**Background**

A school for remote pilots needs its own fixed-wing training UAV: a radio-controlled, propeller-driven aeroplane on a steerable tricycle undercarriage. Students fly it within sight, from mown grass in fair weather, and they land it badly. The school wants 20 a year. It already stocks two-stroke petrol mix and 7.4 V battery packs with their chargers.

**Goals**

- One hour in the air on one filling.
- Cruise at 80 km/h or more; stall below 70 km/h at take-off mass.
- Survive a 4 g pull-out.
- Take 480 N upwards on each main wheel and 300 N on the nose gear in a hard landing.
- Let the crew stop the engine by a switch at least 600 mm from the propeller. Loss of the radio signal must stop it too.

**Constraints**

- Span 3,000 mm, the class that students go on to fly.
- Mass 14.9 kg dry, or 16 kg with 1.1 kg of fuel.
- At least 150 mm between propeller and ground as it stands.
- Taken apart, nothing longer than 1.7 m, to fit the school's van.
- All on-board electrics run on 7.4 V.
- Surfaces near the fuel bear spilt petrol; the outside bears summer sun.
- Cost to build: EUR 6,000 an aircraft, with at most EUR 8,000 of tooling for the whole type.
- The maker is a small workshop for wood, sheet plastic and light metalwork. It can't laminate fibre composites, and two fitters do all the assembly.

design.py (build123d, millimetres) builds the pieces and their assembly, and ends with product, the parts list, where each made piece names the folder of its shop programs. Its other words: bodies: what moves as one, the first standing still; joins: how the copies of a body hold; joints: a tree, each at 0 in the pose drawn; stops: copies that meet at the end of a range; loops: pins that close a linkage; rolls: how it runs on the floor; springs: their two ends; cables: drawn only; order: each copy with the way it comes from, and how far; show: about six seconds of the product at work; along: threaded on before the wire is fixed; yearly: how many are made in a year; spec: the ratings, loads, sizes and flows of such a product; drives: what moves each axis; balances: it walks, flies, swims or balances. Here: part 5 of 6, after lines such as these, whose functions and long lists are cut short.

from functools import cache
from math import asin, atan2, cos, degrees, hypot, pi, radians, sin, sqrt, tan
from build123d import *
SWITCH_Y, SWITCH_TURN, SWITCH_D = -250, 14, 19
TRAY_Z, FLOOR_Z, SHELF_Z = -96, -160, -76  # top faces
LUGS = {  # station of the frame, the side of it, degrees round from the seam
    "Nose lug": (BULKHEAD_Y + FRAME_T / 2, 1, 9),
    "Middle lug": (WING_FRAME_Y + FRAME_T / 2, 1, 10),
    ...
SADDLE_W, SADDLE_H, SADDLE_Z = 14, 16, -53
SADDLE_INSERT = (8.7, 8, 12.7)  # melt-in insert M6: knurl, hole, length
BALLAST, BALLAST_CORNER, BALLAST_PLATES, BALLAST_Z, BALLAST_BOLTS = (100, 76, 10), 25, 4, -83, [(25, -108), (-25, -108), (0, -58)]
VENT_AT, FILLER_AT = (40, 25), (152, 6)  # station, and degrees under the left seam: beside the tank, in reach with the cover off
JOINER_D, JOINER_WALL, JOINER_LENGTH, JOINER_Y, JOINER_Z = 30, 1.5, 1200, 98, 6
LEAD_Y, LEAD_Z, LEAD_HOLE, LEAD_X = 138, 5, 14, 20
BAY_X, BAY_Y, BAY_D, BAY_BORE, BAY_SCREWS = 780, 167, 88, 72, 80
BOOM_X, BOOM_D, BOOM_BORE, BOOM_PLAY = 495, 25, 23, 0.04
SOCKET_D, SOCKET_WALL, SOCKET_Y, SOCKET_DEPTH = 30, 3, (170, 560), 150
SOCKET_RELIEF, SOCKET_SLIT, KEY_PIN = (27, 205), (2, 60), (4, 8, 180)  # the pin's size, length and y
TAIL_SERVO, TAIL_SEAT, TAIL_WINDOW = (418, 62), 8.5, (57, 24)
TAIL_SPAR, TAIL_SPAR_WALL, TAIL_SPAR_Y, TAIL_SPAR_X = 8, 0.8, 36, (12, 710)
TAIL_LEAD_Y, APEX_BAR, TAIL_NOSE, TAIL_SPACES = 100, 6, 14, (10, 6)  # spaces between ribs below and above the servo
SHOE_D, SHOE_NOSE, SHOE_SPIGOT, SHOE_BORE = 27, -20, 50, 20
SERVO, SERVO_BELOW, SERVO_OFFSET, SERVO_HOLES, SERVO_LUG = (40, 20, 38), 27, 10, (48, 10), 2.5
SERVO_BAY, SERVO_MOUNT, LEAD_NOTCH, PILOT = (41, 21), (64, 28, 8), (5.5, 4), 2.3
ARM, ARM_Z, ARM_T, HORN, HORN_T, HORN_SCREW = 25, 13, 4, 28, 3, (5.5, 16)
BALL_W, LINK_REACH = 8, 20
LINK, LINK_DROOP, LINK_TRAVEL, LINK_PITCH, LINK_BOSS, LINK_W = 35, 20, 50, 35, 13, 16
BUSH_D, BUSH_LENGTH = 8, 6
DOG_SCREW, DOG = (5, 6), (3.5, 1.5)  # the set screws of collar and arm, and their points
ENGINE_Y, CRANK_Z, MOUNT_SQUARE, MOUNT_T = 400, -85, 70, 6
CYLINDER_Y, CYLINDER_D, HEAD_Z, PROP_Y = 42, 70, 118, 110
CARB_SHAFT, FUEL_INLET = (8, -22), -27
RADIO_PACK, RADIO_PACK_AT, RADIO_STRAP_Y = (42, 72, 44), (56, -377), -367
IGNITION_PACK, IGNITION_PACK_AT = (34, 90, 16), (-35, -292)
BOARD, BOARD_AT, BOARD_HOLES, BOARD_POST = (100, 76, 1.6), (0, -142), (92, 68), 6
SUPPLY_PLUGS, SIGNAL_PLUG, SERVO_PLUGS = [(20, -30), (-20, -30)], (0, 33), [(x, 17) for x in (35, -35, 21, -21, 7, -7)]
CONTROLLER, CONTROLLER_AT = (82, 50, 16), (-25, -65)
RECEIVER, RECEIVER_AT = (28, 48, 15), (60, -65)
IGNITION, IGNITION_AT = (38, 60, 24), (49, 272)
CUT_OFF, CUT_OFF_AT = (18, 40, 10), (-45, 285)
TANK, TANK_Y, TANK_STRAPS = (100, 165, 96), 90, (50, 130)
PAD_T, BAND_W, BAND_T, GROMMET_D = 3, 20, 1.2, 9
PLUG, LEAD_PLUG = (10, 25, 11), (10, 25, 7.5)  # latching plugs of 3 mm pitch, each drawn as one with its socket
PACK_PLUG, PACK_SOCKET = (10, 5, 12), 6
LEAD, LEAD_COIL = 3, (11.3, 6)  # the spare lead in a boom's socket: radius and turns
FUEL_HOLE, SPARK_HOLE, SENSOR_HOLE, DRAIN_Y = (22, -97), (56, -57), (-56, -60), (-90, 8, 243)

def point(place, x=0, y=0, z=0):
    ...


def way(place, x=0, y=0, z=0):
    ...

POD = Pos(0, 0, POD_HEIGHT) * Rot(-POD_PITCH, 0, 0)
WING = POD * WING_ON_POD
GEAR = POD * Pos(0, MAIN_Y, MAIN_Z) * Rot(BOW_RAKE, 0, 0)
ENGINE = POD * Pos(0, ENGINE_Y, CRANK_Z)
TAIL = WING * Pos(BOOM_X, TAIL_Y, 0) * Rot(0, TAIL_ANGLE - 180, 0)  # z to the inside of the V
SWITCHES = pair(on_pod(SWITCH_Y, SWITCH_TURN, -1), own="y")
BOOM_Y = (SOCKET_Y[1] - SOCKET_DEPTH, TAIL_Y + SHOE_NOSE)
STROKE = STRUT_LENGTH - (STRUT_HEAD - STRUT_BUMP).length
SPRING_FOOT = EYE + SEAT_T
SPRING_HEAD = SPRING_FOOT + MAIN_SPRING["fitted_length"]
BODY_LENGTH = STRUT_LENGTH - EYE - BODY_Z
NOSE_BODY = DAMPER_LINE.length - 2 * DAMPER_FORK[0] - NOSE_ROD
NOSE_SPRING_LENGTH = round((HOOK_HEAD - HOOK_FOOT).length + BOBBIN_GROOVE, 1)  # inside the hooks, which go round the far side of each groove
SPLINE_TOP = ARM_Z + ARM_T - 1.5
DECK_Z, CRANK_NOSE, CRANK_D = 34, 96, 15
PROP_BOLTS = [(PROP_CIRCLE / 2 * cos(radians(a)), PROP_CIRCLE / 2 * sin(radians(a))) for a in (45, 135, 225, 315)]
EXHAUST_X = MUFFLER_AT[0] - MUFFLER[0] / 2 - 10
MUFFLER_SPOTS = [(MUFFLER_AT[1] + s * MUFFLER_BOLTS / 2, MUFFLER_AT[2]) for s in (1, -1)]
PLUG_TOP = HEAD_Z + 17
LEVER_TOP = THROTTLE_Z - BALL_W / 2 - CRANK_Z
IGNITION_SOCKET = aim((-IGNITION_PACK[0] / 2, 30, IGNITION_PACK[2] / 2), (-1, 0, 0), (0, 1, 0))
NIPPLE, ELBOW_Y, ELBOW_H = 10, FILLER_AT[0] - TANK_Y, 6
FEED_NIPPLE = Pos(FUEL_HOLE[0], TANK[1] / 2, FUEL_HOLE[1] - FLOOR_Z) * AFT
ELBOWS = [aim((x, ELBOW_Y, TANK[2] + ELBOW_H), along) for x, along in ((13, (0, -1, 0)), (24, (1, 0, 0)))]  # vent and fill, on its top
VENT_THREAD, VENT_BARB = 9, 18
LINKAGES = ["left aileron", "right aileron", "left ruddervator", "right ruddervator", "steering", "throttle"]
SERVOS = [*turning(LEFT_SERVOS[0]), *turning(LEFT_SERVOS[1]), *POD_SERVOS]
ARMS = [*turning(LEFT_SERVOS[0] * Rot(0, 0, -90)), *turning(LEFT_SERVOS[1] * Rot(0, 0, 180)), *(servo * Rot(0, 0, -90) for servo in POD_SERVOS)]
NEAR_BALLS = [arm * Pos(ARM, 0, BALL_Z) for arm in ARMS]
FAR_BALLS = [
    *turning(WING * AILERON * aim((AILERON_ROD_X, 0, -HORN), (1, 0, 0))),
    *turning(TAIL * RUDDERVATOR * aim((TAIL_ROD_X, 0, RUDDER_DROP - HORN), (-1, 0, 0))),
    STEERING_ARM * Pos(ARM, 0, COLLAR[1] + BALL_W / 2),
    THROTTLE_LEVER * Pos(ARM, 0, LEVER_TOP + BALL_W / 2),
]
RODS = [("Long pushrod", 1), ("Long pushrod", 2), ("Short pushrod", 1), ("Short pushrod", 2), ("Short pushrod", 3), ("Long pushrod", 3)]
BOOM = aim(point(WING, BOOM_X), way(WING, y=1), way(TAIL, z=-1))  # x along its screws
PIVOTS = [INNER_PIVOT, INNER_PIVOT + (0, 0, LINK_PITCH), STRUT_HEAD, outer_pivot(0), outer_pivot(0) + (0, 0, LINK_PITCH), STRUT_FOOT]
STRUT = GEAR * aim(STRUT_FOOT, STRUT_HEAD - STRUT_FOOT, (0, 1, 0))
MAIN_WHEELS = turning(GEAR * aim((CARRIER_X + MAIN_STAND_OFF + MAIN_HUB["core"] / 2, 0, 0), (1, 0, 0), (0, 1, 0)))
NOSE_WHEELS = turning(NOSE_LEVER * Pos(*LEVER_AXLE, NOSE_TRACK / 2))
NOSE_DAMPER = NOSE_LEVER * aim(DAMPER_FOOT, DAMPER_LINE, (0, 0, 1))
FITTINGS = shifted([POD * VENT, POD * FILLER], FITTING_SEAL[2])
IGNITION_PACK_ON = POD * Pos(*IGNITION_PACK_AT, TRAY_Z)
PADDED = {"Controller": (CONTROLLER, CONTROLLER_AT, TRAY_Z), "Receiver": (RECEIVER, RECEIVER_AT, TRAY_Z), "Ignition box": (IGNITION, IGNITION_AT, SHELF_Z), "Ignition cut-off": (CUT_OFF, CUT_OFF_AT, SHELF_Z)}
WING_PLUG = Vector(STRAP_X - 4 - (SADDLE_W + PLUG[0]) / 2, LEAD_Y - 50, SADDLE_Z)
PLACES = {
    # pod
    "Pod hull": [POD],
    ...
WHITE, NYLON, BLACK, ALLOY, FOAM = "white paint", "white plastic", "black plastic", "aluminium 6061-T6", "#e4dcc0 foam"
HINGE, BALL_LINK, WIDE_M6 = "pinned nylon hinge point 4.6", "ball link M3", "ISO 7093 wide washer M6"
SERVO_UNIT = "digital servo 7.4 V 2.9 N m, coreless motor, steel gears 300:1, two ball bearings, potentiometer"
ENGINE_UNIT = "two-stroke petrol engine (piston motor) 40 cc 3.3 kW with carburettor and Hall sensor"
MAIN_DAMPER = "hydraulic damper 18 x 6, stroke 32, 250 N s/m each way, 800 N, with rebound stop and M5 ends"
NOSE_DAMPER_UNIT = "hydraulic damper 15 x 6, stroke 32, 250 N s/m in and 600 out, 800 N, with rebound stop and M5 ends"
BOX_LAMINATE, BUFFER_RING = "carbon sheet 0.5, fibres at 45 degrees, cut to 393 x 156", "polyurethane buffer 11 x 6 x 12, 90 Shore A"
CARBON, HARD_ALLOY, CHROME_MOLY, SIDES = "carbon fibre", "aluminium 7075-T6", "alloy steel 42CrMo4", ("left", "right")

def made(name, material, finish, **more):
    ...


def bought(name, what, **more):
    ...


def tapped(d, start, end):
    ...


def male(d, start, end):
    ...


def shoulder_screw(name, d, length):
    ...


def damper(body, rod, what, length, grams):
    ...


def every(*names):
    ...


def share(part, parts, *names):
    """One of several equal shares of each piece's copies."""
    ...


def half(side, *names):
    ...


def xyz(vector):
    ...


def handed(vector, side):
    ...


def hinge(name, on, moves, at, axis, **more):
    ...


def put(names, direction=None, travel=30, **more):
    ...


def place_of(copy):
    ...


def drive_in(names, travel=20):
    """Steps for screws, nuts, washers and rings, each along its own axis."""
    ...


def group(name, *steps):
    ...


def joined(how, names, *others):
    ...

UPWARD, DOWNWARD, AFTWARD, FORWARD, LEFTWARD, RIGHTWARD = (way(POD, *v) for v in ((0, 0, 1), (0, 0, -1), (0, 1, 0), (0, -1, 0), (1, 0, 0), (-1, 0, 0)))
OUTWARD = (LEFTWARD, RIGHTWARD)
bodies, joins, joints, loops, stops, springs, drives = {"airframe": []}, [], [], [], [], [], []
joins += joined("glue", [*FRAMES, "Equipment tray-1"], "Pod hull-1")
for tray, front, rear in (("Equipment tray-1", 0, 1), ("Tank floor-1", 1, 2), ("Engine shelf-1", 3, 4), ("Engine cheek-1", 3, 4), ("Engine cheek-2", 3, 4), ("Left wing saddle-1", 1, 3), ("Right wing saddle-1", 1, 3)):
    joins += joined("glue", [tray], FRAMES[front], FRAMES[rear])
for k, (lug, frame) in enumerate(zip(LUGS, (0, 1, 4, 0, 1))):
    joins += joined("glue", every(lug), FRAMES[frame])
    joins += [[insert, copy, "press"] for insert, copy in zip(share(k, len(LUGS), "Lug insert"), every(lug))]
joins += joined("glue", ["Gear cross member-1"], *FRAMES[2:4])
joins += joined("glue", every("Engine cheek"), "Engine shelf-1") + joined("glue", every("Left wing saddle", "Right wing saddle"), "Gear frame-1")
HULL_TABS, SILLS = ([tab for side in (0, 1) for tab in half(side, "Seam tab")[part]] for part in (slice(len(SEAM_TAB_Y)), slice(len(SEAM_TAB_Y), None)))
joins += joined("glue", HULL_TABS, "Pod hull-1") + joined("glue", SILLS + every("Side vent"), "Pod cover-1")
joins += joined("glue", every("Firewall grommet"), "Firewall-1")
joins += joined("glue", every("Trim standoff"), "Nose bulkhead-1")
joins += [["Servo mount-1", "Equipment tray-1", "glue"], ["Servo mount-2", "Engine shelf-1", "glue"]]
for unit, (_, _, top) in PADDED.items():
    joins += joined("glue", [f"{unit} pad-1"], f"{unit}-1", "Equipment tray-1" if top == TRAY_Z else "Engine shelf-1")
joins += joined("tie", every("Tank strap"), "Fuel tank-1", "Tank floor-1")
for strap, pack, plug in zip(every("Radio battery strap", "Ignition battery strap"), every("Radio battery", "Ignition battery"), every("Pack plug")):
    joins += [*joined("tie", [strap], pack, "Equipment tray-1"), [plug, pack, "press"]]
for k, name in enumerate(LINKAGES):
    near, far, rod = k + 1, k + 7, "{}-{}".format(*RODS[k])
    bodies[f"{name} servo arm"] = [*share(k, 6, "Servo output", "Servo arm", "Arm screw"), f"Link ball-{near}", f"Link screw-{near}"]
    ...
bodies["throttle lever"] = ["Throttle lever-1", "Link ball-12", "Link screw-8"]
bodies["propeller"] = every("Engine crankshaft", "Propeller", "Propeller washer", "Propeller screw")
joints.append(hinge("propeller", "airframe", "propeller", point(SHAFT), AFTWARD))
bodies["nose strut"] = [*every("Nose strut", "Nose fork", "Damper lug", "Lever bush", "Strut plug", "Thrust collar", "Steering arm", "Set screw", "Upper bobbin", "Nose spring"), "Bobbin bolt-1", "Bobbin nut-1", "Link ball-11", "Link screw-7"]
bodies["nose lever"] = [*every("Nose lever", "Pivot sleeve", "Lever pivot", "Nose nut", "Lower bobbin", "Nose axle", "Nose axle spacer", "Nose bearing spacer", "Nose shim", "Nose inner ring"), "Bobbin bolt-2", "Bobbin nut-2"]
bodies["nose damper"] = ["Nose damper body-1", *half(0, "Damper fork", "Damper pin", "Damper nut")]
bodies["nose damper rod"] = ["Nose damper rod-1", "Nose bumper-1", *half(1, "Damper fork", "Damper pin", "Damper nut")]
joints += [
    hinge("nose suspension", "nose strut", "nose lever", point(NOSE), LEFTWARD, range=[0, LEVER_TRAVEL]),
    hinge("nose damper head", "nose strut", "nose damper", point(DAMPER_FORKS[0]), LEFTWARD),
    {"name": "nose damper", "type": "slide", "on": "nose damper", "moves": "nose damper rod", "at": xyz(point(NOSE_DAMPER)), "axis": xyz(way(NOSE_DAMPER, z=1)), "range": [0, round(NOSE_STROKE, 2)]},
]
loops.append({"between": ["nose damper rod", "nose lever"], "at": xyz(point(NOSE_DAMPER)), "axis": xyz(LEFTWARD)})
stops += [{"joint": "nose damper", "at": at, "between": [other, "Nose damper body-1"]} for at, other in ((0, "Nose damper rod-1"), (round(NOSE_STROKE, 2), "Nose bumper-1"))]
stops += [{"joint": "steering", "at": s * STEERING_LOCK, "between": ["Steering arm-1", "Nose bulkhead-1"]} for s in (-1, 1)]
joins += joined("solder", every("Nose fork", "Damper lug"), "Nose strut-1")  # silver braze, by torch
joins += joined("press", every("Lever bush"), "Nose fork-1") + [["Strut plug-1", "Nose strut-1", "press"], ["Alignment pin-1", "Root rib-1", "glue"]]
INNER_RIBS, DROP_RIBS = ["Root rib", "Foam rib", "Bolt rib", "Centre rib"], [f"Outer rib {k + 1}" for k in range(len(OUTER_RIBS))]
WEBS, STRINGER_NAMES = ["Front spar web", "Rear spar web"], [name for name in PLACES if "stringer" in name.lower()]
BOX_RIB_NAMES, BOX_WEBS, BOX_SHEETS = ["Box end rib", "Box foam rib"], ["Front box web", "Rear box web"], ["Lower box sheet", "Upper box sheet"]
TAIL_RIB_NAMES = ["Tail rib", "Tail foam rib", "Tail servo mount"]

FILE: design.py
for side, hand in enumerate(SIDES):
    n, Hand = side + 1, hand.title()

    # wing panel
    skins = [f"{Hand} lower wing skin-1", f"{Hand} upper wing skin-1"]
    joins += joined("glue", half(side, *INNER_RIBS, *DROP_RIBS, *WEBS, *STRINGER_NAMES, "Inner nose core", "Boom socket", "Aileron spar") + [f"{Hand} nose core-1", f"{Hand} wing tip-1"], *skins)
    joins += joined("glue", half(side, *DROP_RIBS, "Centre rib", "Sleeve block", "Boom cradle"), *half(side, *WEBS))
    joins += joined("glue", half(side, *INNER_RIBS, *BOX_RIB_NAMES, "Sleeve block", "Boom cradle"), f"Joiner sleeve-{n}")
    joins += joined("glue", half(side, *BOX_RIB_NAMES, *BOX_WEBS), *half(side, *BOX_SHEETS)) + joined("glue", half(side, *BOX_RIB_NAMES), *half(side, *BOX_WEBS))
    joins += [[*faces, "glue"] for faces in zip(half(side, *BOX_SHEETS, "Box end rib"), [*skins, f"Bolt rib-{n}", half(side, "Centre rib")[0]])]
    joins += joined("glue", [f"Boom cradle-{n}"], *half(side, "Boom socket", "Key pin", "Centre rib"), *skins)
    joins += [[*skins, "glue"], [f"{Hand} servo frame-1", skins[0], "glue"], [f"Wing plug-{n}", f"{Hand} wing saddle-1", "glue"]]
    joins += joined("press", half(side, "Saddle insert"), f"{Hand} wing saddle-1")

    # tail panel
    skins = half(side, "Tail skin", "Mirrored tail skin")
    joins += joined("glue", [*half(side, "Boom shoe", *TAIL_RIB_NAMES, "Ruddervator spar", "Tail nose core"), f"{Hand} apex rib-1"], *skins)
    joins += joined("glue", [*half(side, "Boom shoe", *TAIL_RIB_NAMES), f"{Hand} apex rib-1"], f"Tail spar-{n}")
    joins += joined("glue", half(side, *TAIL_RIB_NAMES), f"Ruddervator spar-{n}", f"Tail nose core-{n}") + joined("glue", half(side, "Boom shoe", "Boom doubler"), f"Boom-{n}")
    joins.append([*skins, "glue"])

    # main gear: a parallelogram at the leg's foot, held by the strut
    pivots = [handed(point(GEAR * Pos(p)), side) for p in PIVOTS]
    lift = way(GEAR, y=2 * side - 1)
    links, bushes, eyes, seats = (half(side, name) for name in ("Gear link", "Link bush", "Strut eye", "Spring seat"))
    bodies[f"{hand} lower link"], bodies[f"{hand} upper link"] = [links[0], *bushes[:4]], [links[1], *bushes[4:]]
    bodies[f"{hand} carrier"] = [*half(side, "Wheel carrier", "Main axle", "Main axle spacer", "Main bearing spacer", "Main nut spacer", "Main axle nut", "Main inner ring"), *share(2 * side + 1, 4, "Pivot screw", "Pivot nut")]
    bodies[f"{hand} strut"] = [*half(side, "Strut body", "Main spring"), seats[1], eyes[1]]
    bodies[f"{hand} strut rod"] = [*half(side, "Strut rod", "Rubber buffer"), seats[0], eyes[0]]
    joins += joined("press", bushes[:4], links[0]) + joined("press", bushes[4:], links[1])
    joints += [
        hinge(f"{hand} suspension", "airframe", f"{hand} lower link", pivots[0], lift, range=[0, LINK_TRAVEL]),
        hinge(f"{hand} upper link", "airframe", f"{hand} upper link", pivots[1], lift),
        hinge(f"{hand} carrier", f"{hand} lower link", f"{hand} carrier", pivots[3], lift),
        hinge(f"{hand} strut head", "airframe", f"{hand} strut", pivots[2], lift),
        {"name": f"{hand} strut", "type": "slide", "on": f"{hand} strut", "moves": f"{hand} strut rod", "at": pivots[5], "axis": handed(way(STRUT, z=1), side), "range": [0, round(STROKE, 2)]},
    ]
    loops += [{"between": [f"{hand} {end}", f"{hand} carrier"], "at": pivots[k], "axis": xyz(lift)} for end, k in (("upper link", 4), ("strut rod", 5))]
    stops += [{"joint": f"{hand} strut", "at": at, "between": met} for at, met in ((0, half(side, "Strut rod", "Strut body")), (round(STROKE, 2), [f"Rubber buffer-{n}", seats[1]]))]
    springs.append({"copy": f"Main spring-{n}", "from": [f"{hand} strut rod", handed(point(STRUT, z=SPRING_FOOT), side)], "to": [f"{hand} strut", handed(point(STRUT, z=SPRING_HEAD), side)]})
    spring = place_of(f"Nose spring-{n}")
    springs.append({"copy": f"Nose spring-{n}", "from": ["nose lever", xyz(point(spring))], "to": ["nose strut", xyz(point(spring, z=NOSE_SPRING_LENGTH))]})

    # wheels
    for kind, on, wheels in (("Main", f"{hand} carrier", MAIN_WHEELS), ("Nose", "nose lever", NOSE_WHEELS)):
        wheel = f"{hand} {kind.lower()} wheel"
        bodies[wheel] = half(side, f"{kind} hub", f"{kind} tyre", f"{kind} outer ring")
        joins += joined("press", half(side, f"{kind} outer ring"), f"{kind} hub-{n}") + [[f"{kind} tyre-{n}", f"{kind} hub-{n}", "glue"]]
        joints.append(hinge(wheel, on, wheel, point(wheels[side]), LEFTWARD))


# Order of assembly


def servo_steps(k):
    axis = way(SERVOS[k], z=1)
    return [put(share(k, 6, "Servo case", "Servo output"), way(SERVOS[k], y=1 - 2 * k) if k < 2 else axis, 45), *drive_in(share(k, 6, "Servo screw"))]


def arm_steps(k):
    path = {"path": [xyz(way(SERVOS[k], z=1) * 4), xyz(way(ARMS[k], x=-1) * 40)]} if k < 2 else {"from": xyz(way(SERVOS[k], z=1)), "travel": 10}
    return [{"put": [f"Servo arm-{k + 1}"], **path}, *drive_in([f"Arm screw-{k + 1}"])]


def pushrod_group(k):
    along = (point(FAR_BALLS[k]) - point(NEAR_BALLS[k])).normalized()
    ends = [put([f"{piece}-{n}" for piece in pieces], along * s, 15) for n, s in ((k + 1, -1), (k + 7, 1)) for pieces in (["Rod nut"], ["Link socket", "Link ball"])]
    return group(f"{LINKAGES[k]} pushrod", put("{}-{}".format(*RODS[k])), *ends)


def pushrod_steps(k, direction):
    far = share(k, 4, "Horn bolt", "Horn nut") if k < 4 else [f"Link screw-{k + 3}"]
    return [pushrod_group(k), put(f"@{LINKAGES[k]} pushrod", direction, 20), *drive_in([f"Link screw-{k + 1}"]), *(step for copy in far for step in drive_in([copy]))]


def flap_steps(k):
    strip = bodies[LINKAGES[k]][0]
    ahead = way(place_of(strip), y=-1)
    hinges = [put(unit, ahead, 25) for unit in zip(share(k, 4, "Hinge fork"), share(k, 4, "Hinge tongue"))]
    fittings = [step for name in ("Hinge keeper", "Keeper screw", "Control horn", "Horn screw") for step in drive_in(share(k, 4, name))]
    return [group(LINKAGES[k], put(strip), *hinges, *fittings), put(f"@{LINKAGES[k]}", -ahead, 30)]


def wheel_steps(kind, side):
    n, out = side + 1, OUTWARD[side]
    bearings = list(zip(half(side, f"{kind} inner ring"), half(side, f"{kind} outer ring")))
    name = f"{SIDES[side]} {kind.lower()} wheel"
    built = group(name, put(f"{kind} hub-{n}"), put(bearings[0], -out), put(f"{kind} bearing spacer-{n}", out), put(bearings[1], out), put(f"{kind} tyre-{n}", out, 50))
    return [put(f"{kind} axle spacer-{n}", out, 60), built, put(f"@{name}", out, 60)]


def main_leg_steps(side):
    n, out, hand = side + 1, OUTWARD[side], SIDES[side]
    up = way(place_of(f"Strut body-{n}"), z=1)
    eyes, seats, screws, nuts = (half(side, name) for name in ("Strut eye", "Spring seat", "Pivot screw", "Pivot nut"))
    steps = [put(f"Leg block-{n}", out), put(f"Strut bracket-{n}", way(place_of(f"Strut bracket-{n}"), x=1)), *drive_in(half(side, "Leg screw"))]
    for k, link in enumerate(("lower", "upper")):
        members = bodies[f"{hand} {link} link"]
        steps += [group(f"{hand} {link} link", put(members[0]), *drive_in(members[1:], 10)), put(f"@{hand} {link} link", out), *drive_in([screws[k]], 45), *drive_in([nuts[k]])]
    steps += [group(f"{hand} carrier", put(f"Wheel carrier-{n}"), *drive_in([f"Main axle-{n}"], 80), *wheel_steps("Main", side), put(f"Main nut spacer-{n}", out), put(f"Main axle nut-{n}", out)), put(f"@{hand} carrier", out)]
    steps += [*drive_in(screws[3:5], 45), *drive_in(nuts[3:5])]
    threaded_on = (seats[1], f"Rubber buffer-{n}", f"Main spring-{n}", seats[0], eyes[0])
    strut = group(f"{hand} strut", put(half(side, "Strut body", "Strut rod")), put(eyes[1], up), *(put(piece, -up, 110) for piece in threaded_on))
    return [*steps, strut, put(f"@{hand} strut", way(place_of(f"Strut bracket-{n}"), x=1) + way(GEAR, z=1), 40), *drive_in([screws[2], screws[5]], 45), *drive_in([nuts[2], nuts[5]])]


def wing_panel_group(side):
    n, Hand, out, up = side + 1, SIDES[side].title(), OUTWARD[side], way(WING, z=1)
    cover = group(f"{SIDES[side]} servo cover", put(f"{Hand} servo cover-1"), *servo_steps(side), *arm_steps(side))
    aft, (inner, outer) = way(WING, y=1), half(side, "Centre rib")
    frame = group(
        f"{SIDES[side]} wing frame",
        put(f"Joiner sleeve-{n}"),
        put(half(side, *BOX_RIB_NAMES), out, 540),
        *(put(rib, -out, 90) for rib in half(side, "Bolt rib", "Foam rib", "Root rib")),
        *(put(ring, out, 160) for ring in (inner, f"Boom cradle-{n}", outer, f"Sleeve block-{n}")),
        put(half(side, *WEBS), out, 140),
        put(half(side, *DROP_RIBS), up, 60),
        put(f"Boom socket-{n}", aft, 120),
        put(f"Key pin-{n}", up),
        put(half(side, *BOX_WEBS), up, 50),
        *(put(sheet, up * s) for sheet, s in zip(half(side, *BOX_SHEETS), (-1, 1))),
    )
    return group(
        f"{SIDES[side]} wing",
        put(f"{Hand} lower wing skin-1"),
        put(f"{Hand} servo frame-1", up),
        put([*half(side, "Aileron spar", "Inner nose core"), f"{Hand} nose core-1"], up, 50),
        frame,
        put(f"@{SIDES[side]} wing frame", up, 60),
        put(half(side, *STRINGER_NAMES), up, 50),
        put(half(side, "Lead plug")[0], up),
        put(f"{Hand} upper wing skin-1", up, 40),
        *flap_steps(side),
        put(f"{Hand} wing tip-1", out),
        cover,
        put(f"@{SIDES[side]} servo cover", way(place_of(f"{Hand} servo cover-1"), z=-1), 40),
        *drive_in(half(side, "Servo cover screw")),
        *pushrod_steps(side, way(NEAR_BALLS[side], z=1)),
    )


def tail_panel_group(side):
    n, panel = side + 1, PLACES["Tail skin"][side]
    span, normal = way(panel, x=1), way(panel, z=1)
    return group(
        f"{SIDES[side]} tail panel",
        put(f"Boom shoe-{n}"),
        put(f"Tail spar-{n}", span, 40),
        put(half(side, *TAIL_RIB_NAMES), span, TAIL_SPAR_X[1]),
        put(f"Tail nose core-{n}", way(panel, y=-1)),
        put(f"{SIDES[side].title()} apex rib-1", span, 40),
        put(f"Mirrored tail skin-{n}", -normal),
        put([f"Ruddervator spar-{n}", half(side, "Lead plug")[2]], normal),
        put(f"Tail skin-{n}", normal),
        *flap_steps(side + 2),
        *servo_steps(side + 2),
        *arm_steps(side + 2),
        *pushrod_steps(side + 2, way(SERVOS[side + 2], z=1)),
    )


def lug_steps():
    steps = []
    for k, (name, (_, side, _)) in enumerate(LUGS.items()):
        steps += [put(every(name), AFTWARD * side, 20), *drive_in(share(k, len(LUGS), "Lug insert"))]
    return steps


BULKHEAD = group(
    "bulkhead",
    put("Nose bulkhead-1"),
    put(every("Steering block"), AFTWARD),
    *drive_in(every("Steering block bolt"), 46),
    *drive_in(every("Steering block washer")),
    *drive_in(every("Steering block nut")),
    *drive_in(every("Trim standoff")),
    *drive_in(every("Standoff washer", "Bulkhead washer")),
    *drive_in(every("Standoff screw"), 25),
    *drive_in(every("Fine trim bolt"), 60),
    *drive_in(every("Fine trim nut"), 50),
    *(put(weight, FORWARD) for weight in every("Trim weight")),
    *drive_in(every("Trim washer")[: len(BALLAST_BOLTS)]),
    *drive_in(every("Trim bolt"), 60),
)
FIREWALL = group(
    "firewall",
    put("Firewall-1"),
    *drive_in(every("Isolator", "Firewall grommet")),
    *drive_in(every("Isolator sleeve")),
    *drive_in(every("Engine standoff")),
    *drive_in(every("Firewall washer")),
    *drive_in(every("Firewall screw"), 35),
    put("Air scoop-1", AFTWARD, 60),
    *drive_in(every("Scoop screw")),
)
CHASSIS = group(
    "chassis",
    put("Equipment tray-1"),
    BULKHEAD,
    put("@bulkhead", FORWARD, 50),
    put("Wing frame-1", AFTWARD),
    put(every("Tank floor", "Left wing saddle", "Right wing saddle"), AFTWARD),
    put("Gear frame-1", AFTWARD),
    put("Gear cross member-1", AFTWARD),
    put("Rear frame-1", AFTWARD),
    *drive_in(every("Cross member washer"), 10),
    *drive_in(every("Cross member screw")),
    put("Engine shelf-1", AFTWARD),
    put(every("Engine cheek"), AFTWARD),
    FIREWALL,
    put("@firewall", AFTWARD),
    *lug_steps(),
    *drive_in(every("Saddle insert")),
    put(every("Servo mount"), UPWARD),
    *servo_steps(5),
    *arm_steps(5),
    put("Fuel tank-1", UPWARD, 120),
    {"put": every("Radio battery"), "path": [xyz(UPWARD * 20), xyz(AFTWARD * 25), xyz(UPWARD * 100)]},
    put(every("Ignition battery", "Board post", *(f"{unit} pad" for unit in PADDED)), UPWARD, 120),
    put(every("Tank strap", "Radio battery strap", "Ignition battery strap"), in_place="threaded"),
    *drive_in(every("Pack plug"), 8),
    put(every("Power board", *PADDED), UPWARD, 40),
    *drive_in(every("Board screw")),
    *drive_in(every("Board nut")),
    put(every("Wing plug"), UPWARD),
)
POWER_PLANT = group(
    "engine",
    put(every("Engine crankcase", "Engine cylinder", "Spark plug", "Engine crankshaft", "Carburettor", "Throttle lever")),
    pushrod_group(5),
    put("@throttle pushrod", UPWARD),
    *drive_in(["Link screw-8"]),
)
UP_DAMPER = way(NOSE_DAMPER, z=1)
NOSE_LEG = group(
    "nose leg",
    group("nose strut", put("Nose strut-1"), put("Nose fork-1", DOWNWARD), put("Damper lug-1", AFTWARD)),
    put("@nose strut"),
    *({"put": [bush], "path": [xyz(way(place_of(bush), z=1) * BUSH_LENGTH), xyz(DOWNWARD * 30)]} for bush in every("Lever bush")),
    put("Thrust collar-1", UPWARD, 120),
    *drive_in(["Set screw-1"], 10),
    put("Strut plug-1", UPWARD, 15),
    group(
        "nose lever",
        put("Nose lever-1"),
        *wheel_steps("Nose", 0),
        put("Nose shim-1", LEFTWARD),
        *drive_in(["Nose axle-1"], 80),
        *wheel_steps("Nose", 1),
        put("Nose shim-2", RIGHTWARD),
        *drive_in(["Nose nut-2"]),
    ),
    put("@nose lever", DOWNWARD, 70),
    *drive_in(every("Pivot sleeve")),
    *drive_in(["Lever pivot-1"], 35),
    *drive_in(["Nose nut-1"]),
    group("nose damper", put(every("Nose damper body", "Nose damper rod")), put("Damper fork-1", UP_DAMPER), put("Nose bumper-1", -UP_DAMPER), put("Damper fork-2", -UP_DAMPER)),
    put("@nose damper", AFTWARD + UPWARD / 4, 40),
    *drive_in(every("Damper pin"), 30),
    *drive_in(every("Damper nut")),
    put(half(0, "Upper bobbin", "Lower bobbin"), LEFTWARD),
    *drive_in(every("Bobbin bolt"), 60),
    put(half(1, "Upper bobbin", "Lower bobbin"), RIGHTWARD, 40),
    *drive_in(every("Bobbin nut")),
    put(every("Nose spring"), FORWARD),
)
TAIL_SPANS = [way(panel, x=1) for panel in PLACES["Tail skin"]]
# Each tail lead, with both its plugs on, is threaded through shoe and boom before these are bonded; the sockets are the jig for that bond.
# Tail and booms then come off as one: the root plugs are mated outside the sockets' mouths, and pushed in with the wing's coiled spare lead.
TAIL_UNIT = group(
    "tail",
    tail_panel_group(0),
    put("@left tail panel"),
    put("Apex joiner-1", TAIL_SPANS[0], 160),
    tail_panel_group(1),
    put("@right tail panel", -TAIL_SPANS[1], 160),
    *drive_in(every("Apex screw")),
    *(group(f"{hand} boom", put(f"Boom-{side + 1}"), put(f"Boom doubler-{side + 1}", way(WING, y=-1), SOCKET_DEPTH + 20)) for side, hand in enumerate(SIDES)),
    *(put(f"@{hand} boom", way(WING, y=-1), SHOE_SPIGOT + 10) for hand in SIDES),
    *drive_in(every("Shoe screw")),
    put(every("Lead plug")[1::3], way(WING, y=-1)),
)
order = [
    put("Pod hull-1"),
    *drive_in(every("Power switch", "Stop switch"), 30),
    *(put(nut, way(place_of(nut), z=-1), 25) for nut in every("Switch nut")),
    CHASSIS,
    put("@chassis", UPWARD, 400),
    *(put(tab, UPWARD - way(place_of(tab), z=1), 15) for tab in HULL_TABS),
    *drive_in(every("Fitting seal")),
    *drive_in(every("Vent fitting", "Fuelling valve"), 30),
    *drive_in(every("Fitting nut")),
    {"put": ["Steering arm-1"], "path": [xyz(AFTWARD * 48), xyz(UPWARD * 100)]},
    NOSE_LEG,
    put("@nose leg", DOWNWARD, 140),
    *drive_in(["Set screw-2"], 10),
    *servo_steps(4),
    *arm_steps(4),
    *pushrod_steps(4, UPWARD),
    POWER_PLANT,
    put("@engine", AFTWARD, 120),
    *drive_in(every("Engine screw")),
    *drive_in(["Link screw-6"]),
    put("Muffler-1", LEFTWARD),
    *drive_in(every("Muffler screw"), 95),
    group("main gear", put("Main gear bow-1"), *main_leg_steps(0), *main_leg_steps(1)),
    put("@main gear", way(GEAR, z=-1)),
    *drive_in(every("Bow washer")),
    *drive_in(every("Bow screw"), 30),
    group("cover", put("Pod cover-1"), *(put(sill, way(place_of(sill), z=-1), 15) for sill in SILLS), *drive_in(every("Side vent"))),
    put("@cover", UPWARD, 110),
    *(put(weight, AFTWARD, 45) for weight in every("Fine trim weight")),
    *drive_in(every("Trim washer")[len(BALLAST_BOLTS) :], 35),
    *drive_in(every("Trim nut"), 35),
    put("Hatch-1", UPWARD, 60),
    *drive_in(every("Lug washer")),
    *drive_in(every("Cover screw", "Hatch screw")),
    group("wing", wing_panel_group(0), put("@left wing"), put("Alignment pin-1", RIGHTWARD), put("Wing joiner-1", RIGHTWARD, JOINER_LENGTH / 2 + 10), wing_panel_group(1), put("@right wing", RIGHTWARD, JOINER_LENGTH / 2 + 10)),
    put("@wing", way(WING, z=1), 100),
    put(every("Root strap"), way(WING, z=1)),
    *drive_in(every("Wing washer")),
    *drive_in(every("Wing bolt"), 55),
    TAIL_UNIT,
    put("@tail", way(WING, y=1), SOCKET_DEPTH + 40),
    *drive_in(every("Boom bolt")),
    put("Propeller-1", AFTWARD),
    put("Propeller washer-1", AFTWARD),
    *drive_in(every("Propeller screw"), 40),
]


# Cables and fuel lines

HOSE, PLUG_H, POLE = 5.5, 9, 2.5
BLACK_LEAD, RED_LEAD, FUEL_LINE = "black rubber", "#b02820 plastic", "#d8b040 plastic"


def cable(d, finish, corners):
    """A run through its corners, each of which is rounded."""
    through = [(corners[0], corners[1] - corners[0])]
    for k in range(1, len(corners) - 1):
        before, after = corners[k] - corners[k - 1], corners[k + 1] - corners[k]
        room = [leg.length * (0.95 if end else 0.48) for leg, end in ((before, k == 1), (after, k == len(corners) - 2))]
        lead = min(5 * d, *room)
        through += [(corners[k] - before.normalized() * lead, before), (corners[k] + after.normalized() * lead, after)]
    through.append((corners[-1], corners[-1] - corners[-2]))
    return {"d": d, "finish": finish, "through": [["airframe", xyz(at), xyz(along.normalized())] for at, along in through]}


def route(frame, *corners):
    return [point(frame, *corner) for corner in corners]


def other_side(corners, side=1):
    return [Vector(handed(corner, side)) for corner in corners]


def from_board(plug, rise):
    """Out of a plug on the power board, and up to a height."""
    x, y = BOARD_AT[0] + plug[0], BOARD_AT[1] + plug[1]
    return route(POD, (x, y, TRAY_Z + BOARD_POST + BOARD[2] + PLUG_H), (x, y, rise))


def to_switch(x, y):
    """Under the tray and out to a terminal of the left switch."""
    return route(POD * SWITCHES[0], (x, y, -44), (x, y, -22))


def from_tank(nipple):
    return point(place_of("Fuel tank-1") * nipple, z=NIPPLE)


def to_fitting(fitting):
    return route(fitting, (0, 0, -VENT_BARB - 22), (0, 0, -VENT_BARB))


PACK_END, PACK_Z = RADIO_PACK_AT[1] + RADIO_PACK[1] / 2 + PACK_PLUG[2], TRAY_Z + RADIO_PACK[2] / 2
PLUS_X, MINUS_X = RADIO_PACK_AT[0] + POLE, RADIO_PACK_AT[0] - POLE
IGNITION_PLUS, IGNITION_MINUS = (point(IGNITION_PACK_ON * IGNITION_SOCKET, x, 0, PACK_PLUG[2]) for x in (-POLE, POLE))
UNIT_Z, OVER_TANK, UNDER_TRAY = TRAY_Z + PAD_T + 8, FLOOR_Z + TANK[2] + 8, TRAY_Z - 22
SHELF_UNIT_Z, IGNITION_END = SHELF_Z + PAD_T + 5, IGNITION_AT[1] + IGNITION[1] / 2
CUT_OFF_ENDS = [CUT_OFF_AT[1] + s * CUT_OFF[1] / 2 for s in (-1, 1)]
HOSE_Z, IGNITION_Z = FLOOR_Z + TANK[2] + ELBOW_H, TRAY_Z + IGNITION_PACK[2] / 2
VENT_LOOP = [(13, 16, HOSE_Z), (55, 16, HOSE_Z), (58, 22, -105)]


def wing_lead(aside):
    """From the wing plug up the well and into the wing, with a loop that lets the wing be lifted to unplug it."""
    z, plug_end = SADDLE_Z + 10 + aside, WING_PLUG + (0, PLUG[1] / 2, aside)
    loop = route(POD, plug_end, plug_end + (0, 16, 0), (54, 186, z), (LEAD_X, 186, z), (LEAD_X, LEAD_Y + aside, z))
    return [*loop, point(WING, LEAD_X, LEAD_Y + aside, LEAD_Z)]


AILERON_PLUG, ROOT_PLUG, TAIL_LEAD_PLUG = (route(plug, (0, -LEAD_PLUG[1] / 2, 0), (0, LEAD_PLUG[1] / 2, 0)) for plug in PLACES["Lead plug"][:3])
TAIL_LEAD_X, TAIL_LEAD_Z = TAIL_SERVO[0] + SERVO_BAY[0] / 2 + 2, 22 - TAIL_SEAT
SPARE_Y, SPARE_CORNERS = (KEY_PIN[2] + 25, BOOM_Y[0] - 60), 6 * LEAD_COIL[1]
SPARE_LEAD = [point(BOOM * Rot(0, 0, 60 * k), LEAD_COIL[0], 0, SPARE_Y[0] + (SPARE_Y[1] - SPARE_Y[0]) * k / SPARE_CORNERS) for k in range(SPARE_CORNERS + 1)]
WING_LEADS = [
    [*wing_lead(-2), AILERON_PLUG[1]],
    [AILERON_PLUG[0], *route(WING, (BAY_X - 8, LEAD_Y - 2, LEAD_Z)), point(SERVOS[0], SERVO_OFFSET - SERVO[0] / 2, 0, -14)],
    [*wing_lead(2), point(WING, BOOM_X - 4, LEAD_Y + 2, LEAD_Z), *route(BOOM, (0, 0, SOCKET_Y[0]), (0, 0, KEY_PIN[2] + 8)), *SPARE_LEAD, point(BOOM, z=SPARE_Y[1] + 10), ROOT_PLUG[0]],
    [ROOT_PLUG[1], point(TAIL, 0, TAIL_LEAD_Y, 0), TAIL_LEAD_PLUG[0]],
    [TAIL_LEAD_PLUG[1], *route(TAIL, (TAIL_LEAD_X - 4, TAIL_LEAD_Y, 0), (TAIL_LEAD_X, TAIL_LEAD_Y - 18, 0.5), (TAIL_LEAD_X, TAIL_SERVO[1], 0.5), (TAIL_LEAD_X, TAIL_SERVO[1], TAIL_LEAD_Z - 3), (TAIL_SERVO[0] + SERVO[0] / 2, TAIL_SERVO[1], TAIL_LEAD_Z))],
]

# Radio rail, 7.4 V, 28 A with all six servos stalled: two packs -> a pole each of the power switch -> J1 and J2 of the power board, joined there by ideal diodes.
#   Each pack's black lead goes straight to its plug; both leads are 2.5 mm2. J3 to J8 feed the six servos (4.5 A stalled, 0.5 mm2 three-core leads), each through
#   its own 5 A fuse: those in the wing and tail through a wing plug, and a lead plug in the servo's bay and at the boom's root.
#   J9 feeds the controller through a fuse, a diode and a capacitor of its own, and brings its six pulses; the controller feeds the receiver.
# Ignition rail, 7.4 V, 0.7 A: its own pack -> stop switch -> cut-off -> ignition box -> spark plug, timed by the Hall sensor.
#   Its black lead goes straight to the cut-off, and two cores go on from there.
#   The receiver holds the cut-off shut, so the engine stops on the stop switch, on command, or when signal or radio supply is lost.
# Fuel: fuelling valve -> tank -> weighted pickup -> the carburettor's own pump; the tank breathes through a loop over its top, and the vent fitting low on the left side.
#   The hoses to valve and vent leave the tank's top and lie in its own bay, where each joint is in reach with the cover off.
# A lead of several cores is one cable; the hoses' clips, the leads' ties and the servo leads' spare length for unplugging are left out
cables = [
    cable(LEAD, RED_LEAD, [*route(POD, (PLUS_X, PACK_END, PACK_Z), (60, SWITCH_Y + 9, PACK_Z), (62, SWITCH_Y + 4, UNDER_TRAY)), to_switch(-4, 3)[1]]),
    cable(LEAD, RED_LEAD, [*route(POD, (-PLUS_X, PACK_END, PACK_Z), (-60, SWITCH_Y + 9, PACK_Z), (-62, SWITCH_Y + 4, UNDER_TRAY - 4)), *to_switch(-4, -3)]),
    *(
        cable(LEAD, RED_LEAD, [*from_board((plug[0] + POLE, plug[1]), rise), *route(POD, (x, y, rise), (x, y, UNDER_TRAY + 4)), to_switch(4, s * 3)[1]])
        for plug, rise, x, y, s in zip(SUPPLY_PLUGS, (-62, -57), (68, 62), (-222, -228), (1, -1))
    ),
    *(
        cable(LEAD, BLACK_LEAD, [*route(POD, (s * MINUS_X, PACK_END, PACK_Z), (s * 52, -240, PACK_Z), (s * 30, -220, -67)), *from_board((plug[0] - POLE, plug[1]), -67)[::-1]])
        for plug, s in zip(SUPPLY_PLUGS, (1, -1))
    ),
    cable(4, "grey plastic", [*from_board(SIGNAL_PLUG, -62), *route(POD, (0, -84, -62), (0, -84, TRAY_Z + PAD_T + CONTROLLER[2]))]),
    cable(LEAD, BLACK_LEAD, route(POD, (CONTROLLER_AT[0] + CONTROLLER[0] / 2, CONTROLLER_AT[1], UNIT_Z), (RECEIVER_AT[0] - RECEIVER[0] / 2, RECEIVER_AT[1], UNIT_Z))),
    *(
        cable(LEAD, BLACK_LEAD, [*from_board(SERVO_PLUGS[2 * k + side], z), *other_side(route(POD, (36, -10, z), (WING_PLUG.X, 30, z), (WING_PLUG.X, WING_PLUG.Y - PLUG[1] / 2, z)), side)])
        for k, z in enumerate((SADDLE_Z + 2, SADDLE_Z - 2))
        for side in (0, 1)
    ),
    *(cable(LEAD, BLACK_LEAD, other_side(lead, side)) for lead in WING_LEADS for side in (0, 1)),

    cable(LEAD, BLACK_LEAD, [*from_board(SERVO_PLUGS[4], -45), *route(POD, (66, -150, -45), (66, -150, UNDER_TRAY + 8), (0, -270, UNDER_TRAY + 8)), point(SERVOS[4], SERVO_OFFSET + SERVO[0] / 2, 0, -22)]),
    cable(LEAD, BLACK_LEAD, [*from_board(SERVO_PLUGS[5], -60), *route(POD, (4, -10, OVER_TANK), (4, 185, OVER_TANK), (0, 212, -100), (4, 242, -100)), point(SERVOS[5], SERVO_OFFSET + SERVO[0] / 2, 0, -22)]),
    cable(LEAD, RED_LEAD, [IGNITION_PLUS, *route(POD, (-80, SWITCH_Y - 10, IGNITION_Z), (-80, SWITCH_Y - 4, UNDER_TRAY + 4)), *other_side(to_switch(0, 3)[1:])]),
    cable(LEAD, RED_LEAD, [*other_side(to_switch(0, -3)[::-1]), *route(POD, (-66, -10, -128), (-66, 20, -128), (-70, 160, -100), (-70, 202, -100), (-32, 218, -56), (-32, 240, -56), (CUT_OFF_AT[0], CUT_OFF_ENDS[0], SHELF_UNIT_Z))]),
    cable(LEAD, BLACK_LEAD, [IGNITION_MINUS, *route(POD, (-76, SWITCH_Y - 4, IGNITION_Z), (-72, -165, IGNITION_Z), (-72, -135, -128), (-72, 20, -128), (-74, 160, -100), (-74, 206, -100), (-38, 220, -56), (-38, 240, -56), (CUT_OFF_AT[0] - 5, CUT_OFF_ENDS[0], SHELF_UNIT_Z))]),
    cable(LEAD, BLACK_LEAD, route(POD, (RECEIVER_AT[0] - 8, RECEIVER_AT[1] + RECEIVER[1] / 2, UNIT_Z), (26, -14, OVER_TANK + 6), (26, 80, OVER_TANK + 6), (-26, 160, OVER_TANK + 6), (-26, 212, -52), (-26, 240, -54), (CUT_OFF_AT[0] + 5, CUT_OFF_ENDS[0], SHELF_UNIT_Z))),
    cable(LEAD, RED_LEAD, route(POD, (CUT_OFF_AT[0], CUT_OFF_ENDS[1], SHELF_UNIT_Z), (CUT_OFF_AT[0], 321, SHELF_UNIT_Z), (37, 321, SHELF_UNIT_Z), (37, IGNITION_END, SHELF_UNIT_Z))),
    cable(5, BLACK_LEAD, [*route(POD, (SPARK_HOLE[0], IGNITION_END, SPARK_HOLE[1]), (SPARK_HOLE[0], 385, SPARK_HOLE[1])), *route(ENGINE, (52, 0, HEAD_Z - 10), (48, CYLINDER_Y, PLUG_TOP - 7), (24, CYLINDER_Y, PLUG_TOP - 7))]),
    cable(LEAD, BLACK_LEAD, [*route(POD, (46, IGNITION_END, -66), (46, 326, -66), (SENSOR_HOLE[0], 326, SENSOR_HOLE[1]), (SENSOR_HOLE[0], 375, SENSOR_HOLE[1])), *route(ENGINE, (-42, CRANK_NOSE - 8, 0), (-19, CRANK_NOSE - 8, 0))]),
    cable(HOSE, FUEL_LINE, [from_tank(FEED_NIPPLE), point(POD, FUEL_HOLE[0], ENGINE_Y + FUEL_INLET, FUEL_HOLE[1])]),
    cable(HOSE, FUEL_LINE, [from_tank(ELBOWS[0]), *route(POD, *VENT_LOOP), *to_fitting(FITTINGS[0])]),
    cable(HOSE, FUEL_LINE, [from_tank(ELBOWS[1]), point(POD, 51, FILLER_AT[0], HOSE_Z), *to_fitting(FITTINGS[1])]),
]

product = {
    "name": "Fixed-wing training aircraft (UAV)",
    "yearly": 20,
    "pieces": dict([
        made("Pod hull", "PETG", WHITE),
        made("Pod cover", "ASA", WHITE),
        made("Hatch", "PA12", WHITE),
        bought("Side vent", "slotted vent plug for a hole of 19", finish=BLACK, material="PA6", grams=1),
        made("Nose bulkhead", "plywood", "plywood"),
        made("Wing frame", "plywood", "plywood"),
        made("Gear frame", "plywood", "plywood"),
        made("Rear frame", "plywood", "plywood"),
        made("Firewall", "plywood", "plywood"),
        made("Equipment tray", "plywood", "plywood"),
        made("Tank floor", "plywood", "plywood"),
        made("Engine shelf", "plywood", "plywood"),
        made("Engine cheek", "plywood", "plywood"),
        made("Seam tab", "PA12", NYLON),
        made("Left wing saddle", "PA12", NYLON),
        made("Right wing saddle", "PA12", NYLON),
        made("Nose lug", "PA12", NYLON),
        made("Middle lug", "PA12", NYLON),
        made("Rear lug", "PA12", NYLON),
        made("Front hatch lug", "PA12", NYLON),
        made("Rear hatch lug", "PA12", NYLON),
        bought("Saddle insert", "melt-in brass insert M6 x 12.7, knurl 8.7, for a hole of 8.0", finish="brass", material="brass", grams=2.6, threads=[tapped(6, (0, 0, 0), (0, 0, -SADDLE_INSERT[2]))]),
        bought("Lug insert", "INSERT M3x6"),
        bought("Lug washer", "ISO7089 M3"),
        bought("Cover screw", "ISO7380 M3x8"),
        bought("Hatch screw", "ISO7380 M3x8"),
        made("Trim weight", "mild steel S235", "zinc steel"),
        made("Trim standoff", ALLOY, "aluminium"),
        bought("Trim bolt", "ISO4762 M6x55"),
        bought("Standoff screw", "ISO4762 M6x20"),
        bought("Standoff washer", "DIN 7349 thick washer M6", finish="zinc steel", material="steel", grams=4.6),
        bought("Bulkhead washer", WIDE_M6, finish="zinc steel", material="steel", grams=2.8),
        made("Fine trim weight", "mild steel S235", "zinc steel"),
        bought("Fine trim bolt", "ISO4017 M6x55"),
        bought("Fine trim nut", "ISO4032 M6"),
        bought("Trim washer", "ISO7089 M6"),
        bought("Trim nut", "ISO7040 M6"),
        made("Left upper wing skin", "ASA", WHITE),
        made("Left lower wing skin", "ASA", WHITE),
        made("Right upper wing skin", "ASA", WHITE),
        made("Right lower wing skin", "ASA", WHITE),
        made("Root rib", "plywood", "plywood"),
        made("Foam rib", "foam", FOAM),
        made("Bolt rib", "PA12", NYLON),
        made("Centre rib", "plywood", "plywood"),
        made("Outer rib 1", "plywood", "plywood"),
        made("Outer rib 2", "plywood", "plywood"),
        made("Outer rib 3", "plywood", "plywood"),
        made("Outer rib 4", "plywood", "plywood"),
        made("Outer rib 5", "plywood", "plywood"),
        made("Outer rib 6", "plywood", "plywood"),
        made("Front spar web", "spruce", "spruce"),
        made("Rear spar web", "spruce", "spruce"),
        made("Stringer 1", "foam", FOAM),
        made("Stringer 2", "foam", FOAM),
        made("Stringer 3", "foam", FOAM),
        made("Stringer 4", "foam", FOAM),
        made("Box end rib", "plywood", "plywood"),
        made("Box foam rib", "foam", FOAM),
        made("Front box web", "plywood", "plywood"),
        made("Rear box web", "plywood", "plywood"),
        bought("Upper box sheet", BOX_LAMINATE, finish=BLACK, material=CARBON, grams=47),
        bought("Lower box sheet", BOX_LAMINATE, finish=BLACK, material=CARBON, grams=47),
        made("Inner stringer 1", "foam", FOAM),
        made("Inner stringer 2", "foam", FOAM),
        made("Inner nose core", "foam", FOAM),
        made("Left nose core", "foam", FOAM),
        made("Right nose core", "foam", FOAM),
        made("Sleeve block", "PA12", NYLON),
        made("Boom cradle", "PA12", NYLON),
        bought("Joiner sleeve", "braided carbon socket tube 32 x 30.2 x 600, sold matched to the wing tube", finish=BLACK, material=CARBON, grams=80),
        bought("Wing joiner", "ground carbon wing tube 30 x 27 x 1200", finish=BLACK, material=CARBON, grams=250),
        bought("Alignment pin", "ISO2338 8x40"),
        made("Boom socket", ALLOY, WHITE),
        bought("Key pin", "ISO2338 4x8"),
        made("Aileron spar", "spruce", "spruce"),
        made("Left wing tip", "PA12", "#b8323c paint"),
        made("Right wing tip", "PA12", "#3c7a48 paint"),
        made("Left servo frame", "PA12", NYLON),
        made("Right servo frame", "PA12", NYLON),
        made("Left servo cover", "PA12", NYLON),
        made("Right servo cover", "PA12", NYLON),
        bought("Servo cover screw", "TAPPING 2.9x9.5"),
        made("Aileron", "cedar", WHITE),
        made("Root strap", "PA12", "#dcd8d4 plastic"),
        bought("Wing washer", "ISO7089 M6"),
        bought("Wing bolt", "ISO7380 M6x50"),
        bought("Boom", "ground roll-wrapped carbon tube 25 h9 x 23, white, ordered cut, chamfered and cross-drilled", finish=WHITE, material=CARBON, grams=107),
        made("Boom doubler", HARD_ALLOY, "aluminium"),
        bought("Boom bolt", "ISO4762 M4x8", finish="blackened steel"),
        bought("Shoe screw", "TAPPING 2.9x6.5"),
        made("Boom shoe", "PA12", WHITE),
        made("Tail skin", "ASA", WHITE),
        made("Mirrored tail skin", "ASA", WHITE),
        bought("Tail spar", "roll-wrapped square carbon tube 8 x 8 x 0.8, ordered cut and cross-drilled", finish=BLACK, material=CARBON, grams=25),
        made("Tail rib", "plywood", "plywood"),
        made("Tail nose core", "foam", FOAM),
        made("Tail foam rib", "foam", FOAM),
        made("Tail servo mount", "PA12", NYLON),
        made("Ruddervator spar", "spruce", "spruce"),
        made("Left apex rib", "PA12", WHITE),
        made("Right apex rib", "PA12", WHITE),
        made("Apex joiner", ALLOY, "aluminium"),
        bought("Apex screw", "ISO4762 M3x8"),
        made("Ruddervator", "cedar", WHITE),
        bought("Hinge fork", HINGE, finish=NYLON, material="PA6", grams=0.5),
        bought("Hinge tongue", HINGE, finish=NYLON, material="PA6", grams=0.4),
        made("Hinge keeper", "PA12", NYLON),
        bought("Keeper screw", "TAPPING 2.9x9.5"),
        made("Control horn", "PA12", BLACK),
        bought("Horn screw", "TAPPING 2.2x9.5"),
        made("Servo mount", "PA12", NYLON),
        bought("Servo case", SERVO_UNIT, finish=BLACK, grams=63),
        bought("Servo output", SERVO_UNIT, finish="steel", grams=2, threads=[tapped(3, (0, 0, SPLINE_TOP), (0, 0, 8))]),
        bought("Servo screw", "TAPPING 2.9x9.5"),
        bought("Servo arm", "servo arm, 25 mm, 25-tooth spline", finish="black paint", material="aluminium", grams=3, threads=[tapped(3, (ARM, 0, ARM_Z + ARM_T), (ARM, 0, ARM_Z))]),
        bought("Arm screw", "ISO7380 M3x6"),
        bought("Link ball", BALL_LINK, finish="brass", grams=1),
        bought("Link socket", BALL_LINK, finish=BLACK, material="PA6", grams=1, threads=[tapped(3, (LINK_REACH, 0, 0), (9, 0, 0))]),
        bought("Long pushrod", "ROD M3x60"),
        bought("Short pushrod", "ROD M3x40"),
        bought("Rod nut", "ISO4032 M3"),
        bought("Link screw", "ISO4762 M3x12"),
        bought("Horn bolt", "ISO4762 M3x16"),
        bought("Horn nut", "ISO10511 M3"),
        made("Gear cross member", ALLOY, "aluminium"),
        bought("Cross member washer", WIDE_M6, finish="zinc steel", material="steel", grams=2.8),
        bought("Cross member screw", "ISO4762 M6x20"),
        made("Main gear bow", HARD_ALLOY, "#24262c paint"),
        bought("Bow washer", "ISO7089 M6"),
        bought("Bow screw", "ISO4762 M6x25"),
        made("Leg block", ALLOY, "aluminium"),
        made("Strut bracket", ALLOY, "aluminium"),
        bought("Leg screw", "ISO4762 M5x16"),
        made("Wheel carrier", ALLOY, "aluminium"),
        made("Gear link", ALLOY, "aluminium"),
        bought("Link bush", "flanged polymer bush 6 x 8 x 6", finish="dark grey plastic", material="acetal (POM)", grams=0.3),
        shoulder_screw("Pivot screw", 6, 30),
        bought("Pivot nut", "ISO7040 M5"),
        made("Strut eye", ALLOY, "aluminium"),
        *damper("Strut body", "Strut rod", MAIN_DAMPER, BODY_LENGTH, (72, 29)),
        made("Spring seat", ALLOY, "aluminium"),
        made("Main spring", "spring steel", "zinc steel"),
        bought("Rubber buffer", BUFFER_RING, finish="black rubber", material="rubber", grams=1),
        shoulder_screw("Main axle", 8, 60),
        made("Main axle spacer", ALLOY, "aluminium"),
        made("Main bearing spacer", ALLOY, "aluminium"),
        made("Main nut spacer", ALLOY, "aluminium"),
        bought("Main axle nut", "ISO7040 M6"),
        bought("Main inner ring", "BEARING 608-2RS"),
        bought("Main outer ring", "BEARING 608-2RS"),
        made("Main hub", ALLOY, "aluminium"),
        bought("Main tyre", "foam-filled block-tread tyre 146 x 44", finish="#3a3836 rubber", material="rubber", grams=190),
        made("Steering block", "acetal (POM)", NYLON),
        bought("Steering block bolt", "ISO4762 M4x45"),
        bought("Steering block washer", "ISO7089 M4"),
        bought("Steering block nut", "ISO10511 M4"),
        made("Nose strut", CHROME_MOLY, "nickel"),
        made("Nose fork", CHROME_MOLY, "nickel"),
        made("Damper lug", CHROME_MOLY, "nickel"),
        made("Thrust collar", ALLOY, "aluminium"),
        made("Steering arm", ALLOY, "aluminium"),
        bought("Strut plug", "ribbed plug for tube 16 x 2", finish=BLACK, material="HDPE", grams=1),
        bought("Set screw", "ISO 4028 dog-point set screw M5 x 6, with a locking patch", finish="blackened steel", material="steel", grams=0.6, threads=[male(DOG_SCREW[0], 0, DOG[1] - DOG_SCREW[1])]),
        made("Nose lever", ALLOY, "aluminium"),
        bought("Lever bush", "flanged polymer bush 10 x 12 x 6", finish="dark grey plastic", material="acetal (POM)", grams=0.5),
        made("Pivot sleeve", "stainless steel 303", "stainless steel"),
        shoulder_screw("Lever pivot", 6, 20),
        bought("Nose nut", "ISO7040 M5"),
        *damper("Nose damper body", "Nose damper rod", NOSE_DAMPER_UNIT, NOSE_BODY, (45, 17)),
        bought("Nose bumper", BUFFER_RING, finish="black rubber", material="rubber", grams=1),
        made("Damper fork", ALLOY, "aluminium"),
        shoulder_screw("Damper pin", 6, 16),
        bought("Damper nut", "ISO7040 M5"),
        made("Upper bobbin", HARD_ALLOY, "aluminium"),
        made("Lower bobbin", HARD_ALLOY, "aluminium"),
        bought("Bobbin bolt", "ISO4762 M5x55"),
        bought("Bobbin nut", "ISO7040 M5"),
        made("Nose spring", "spring steel", "spring steel"),
        shoulder_screw("Nose axle", 6, 60),
        made("Nose axle spacer", ALLOY, "aluminium"),
        made("Nose bearing spacer", ALLOY, "aluminium"),
        bought("Nose shim", "shim washer 6 x 8 x 0.5", finish="steel", material="steel", grams=0.1),
        bought("Nose inner ring", "BEARING 686-2RS"),
        bought("Nose outer ring", "BEARING 686-2RS"),
        made("Nose hub", ALLOY, "aluminium"),
        bought("Nose tyre", "foam-filled ribbed tyre 100 x 31", finish="#444446 rubber", material="rubber", grams=70),
        bought("Isolator", "flanged fluorosilicone bush 8 x 11, flange 16 x 4.7", finish="black rubber", material="silicone", grams=1),
        made("Isolator sleeve", ALLOY, "aluminium"),
        bought("Firewall grommet", "split FKM grommet 9 x 5.8", finish="black rubber", material="rubber FKM", grams=0.6),
        made("Engine standoff", ALLOY, "aluminium"),
        bought("Firewall washer", "ISO 7093 wide washer M5", finish="zinc steel", material="steel", grams=1.5),
        bought("Firewall screw", "ISO4762 M5x30"),
        bought("Engine screw", "ISO4762 M5x16"),
        bought("Engine crankcase", ENGINE_UNIT, finish="aluminium", material="aluminium", grams=400),
        bought("Engine cylinder", ENGINE_UNIT, finish="#34343a paint", material="aluminium", grams=400, threads=[tapped(5, (EXHAUST_X, y - CYLINDER_Y, z), (EXHAUST_X - 14, y - CYLINDER_Y, z)) for y, z in MUFFLER_SPOTS]),
        bought("Spark plug", ENGINE_UNIT, finish="steel", grams=35),
        bought("Engine crankshaft", ENGINE_UNIT, finish="steel", material="steel", grams=290, threads=[tapped(5, (x, y, PROP_Y), (x, y, PROP_Y - 11)) for x, y in PROP_BOLTS]),
        bought("Carburettor", ENGINE_UNIT, finish="aluminium", material="aluminium", grams=110),
        bought("Throttle lever", ENGINE_UNIT, finish="steel", grams=10, threads=[tapped(3, (ARM, 0, LEVER_TOP), (ARM, 0, LEVER_TOP - ARM_T))]),
        bought("Muffler", "ribbed muffler for a 40 cc engine", finish="aluminium", material="aluminium", grams=120),
        bought("Muffler screw", "ISO4762 M5x20"),
        bought("Propeller", "pusher propeller 19 x 10, varnished beech", finish="#d08a48 paint", material="beech", grams=95),
        bought("Propeller washer", "propeller washer 42, four M5 on 29", finish="aluminium", material="aluminium", grams=13),
        bought("Propeller screw", "ISO4762 M5x35"),
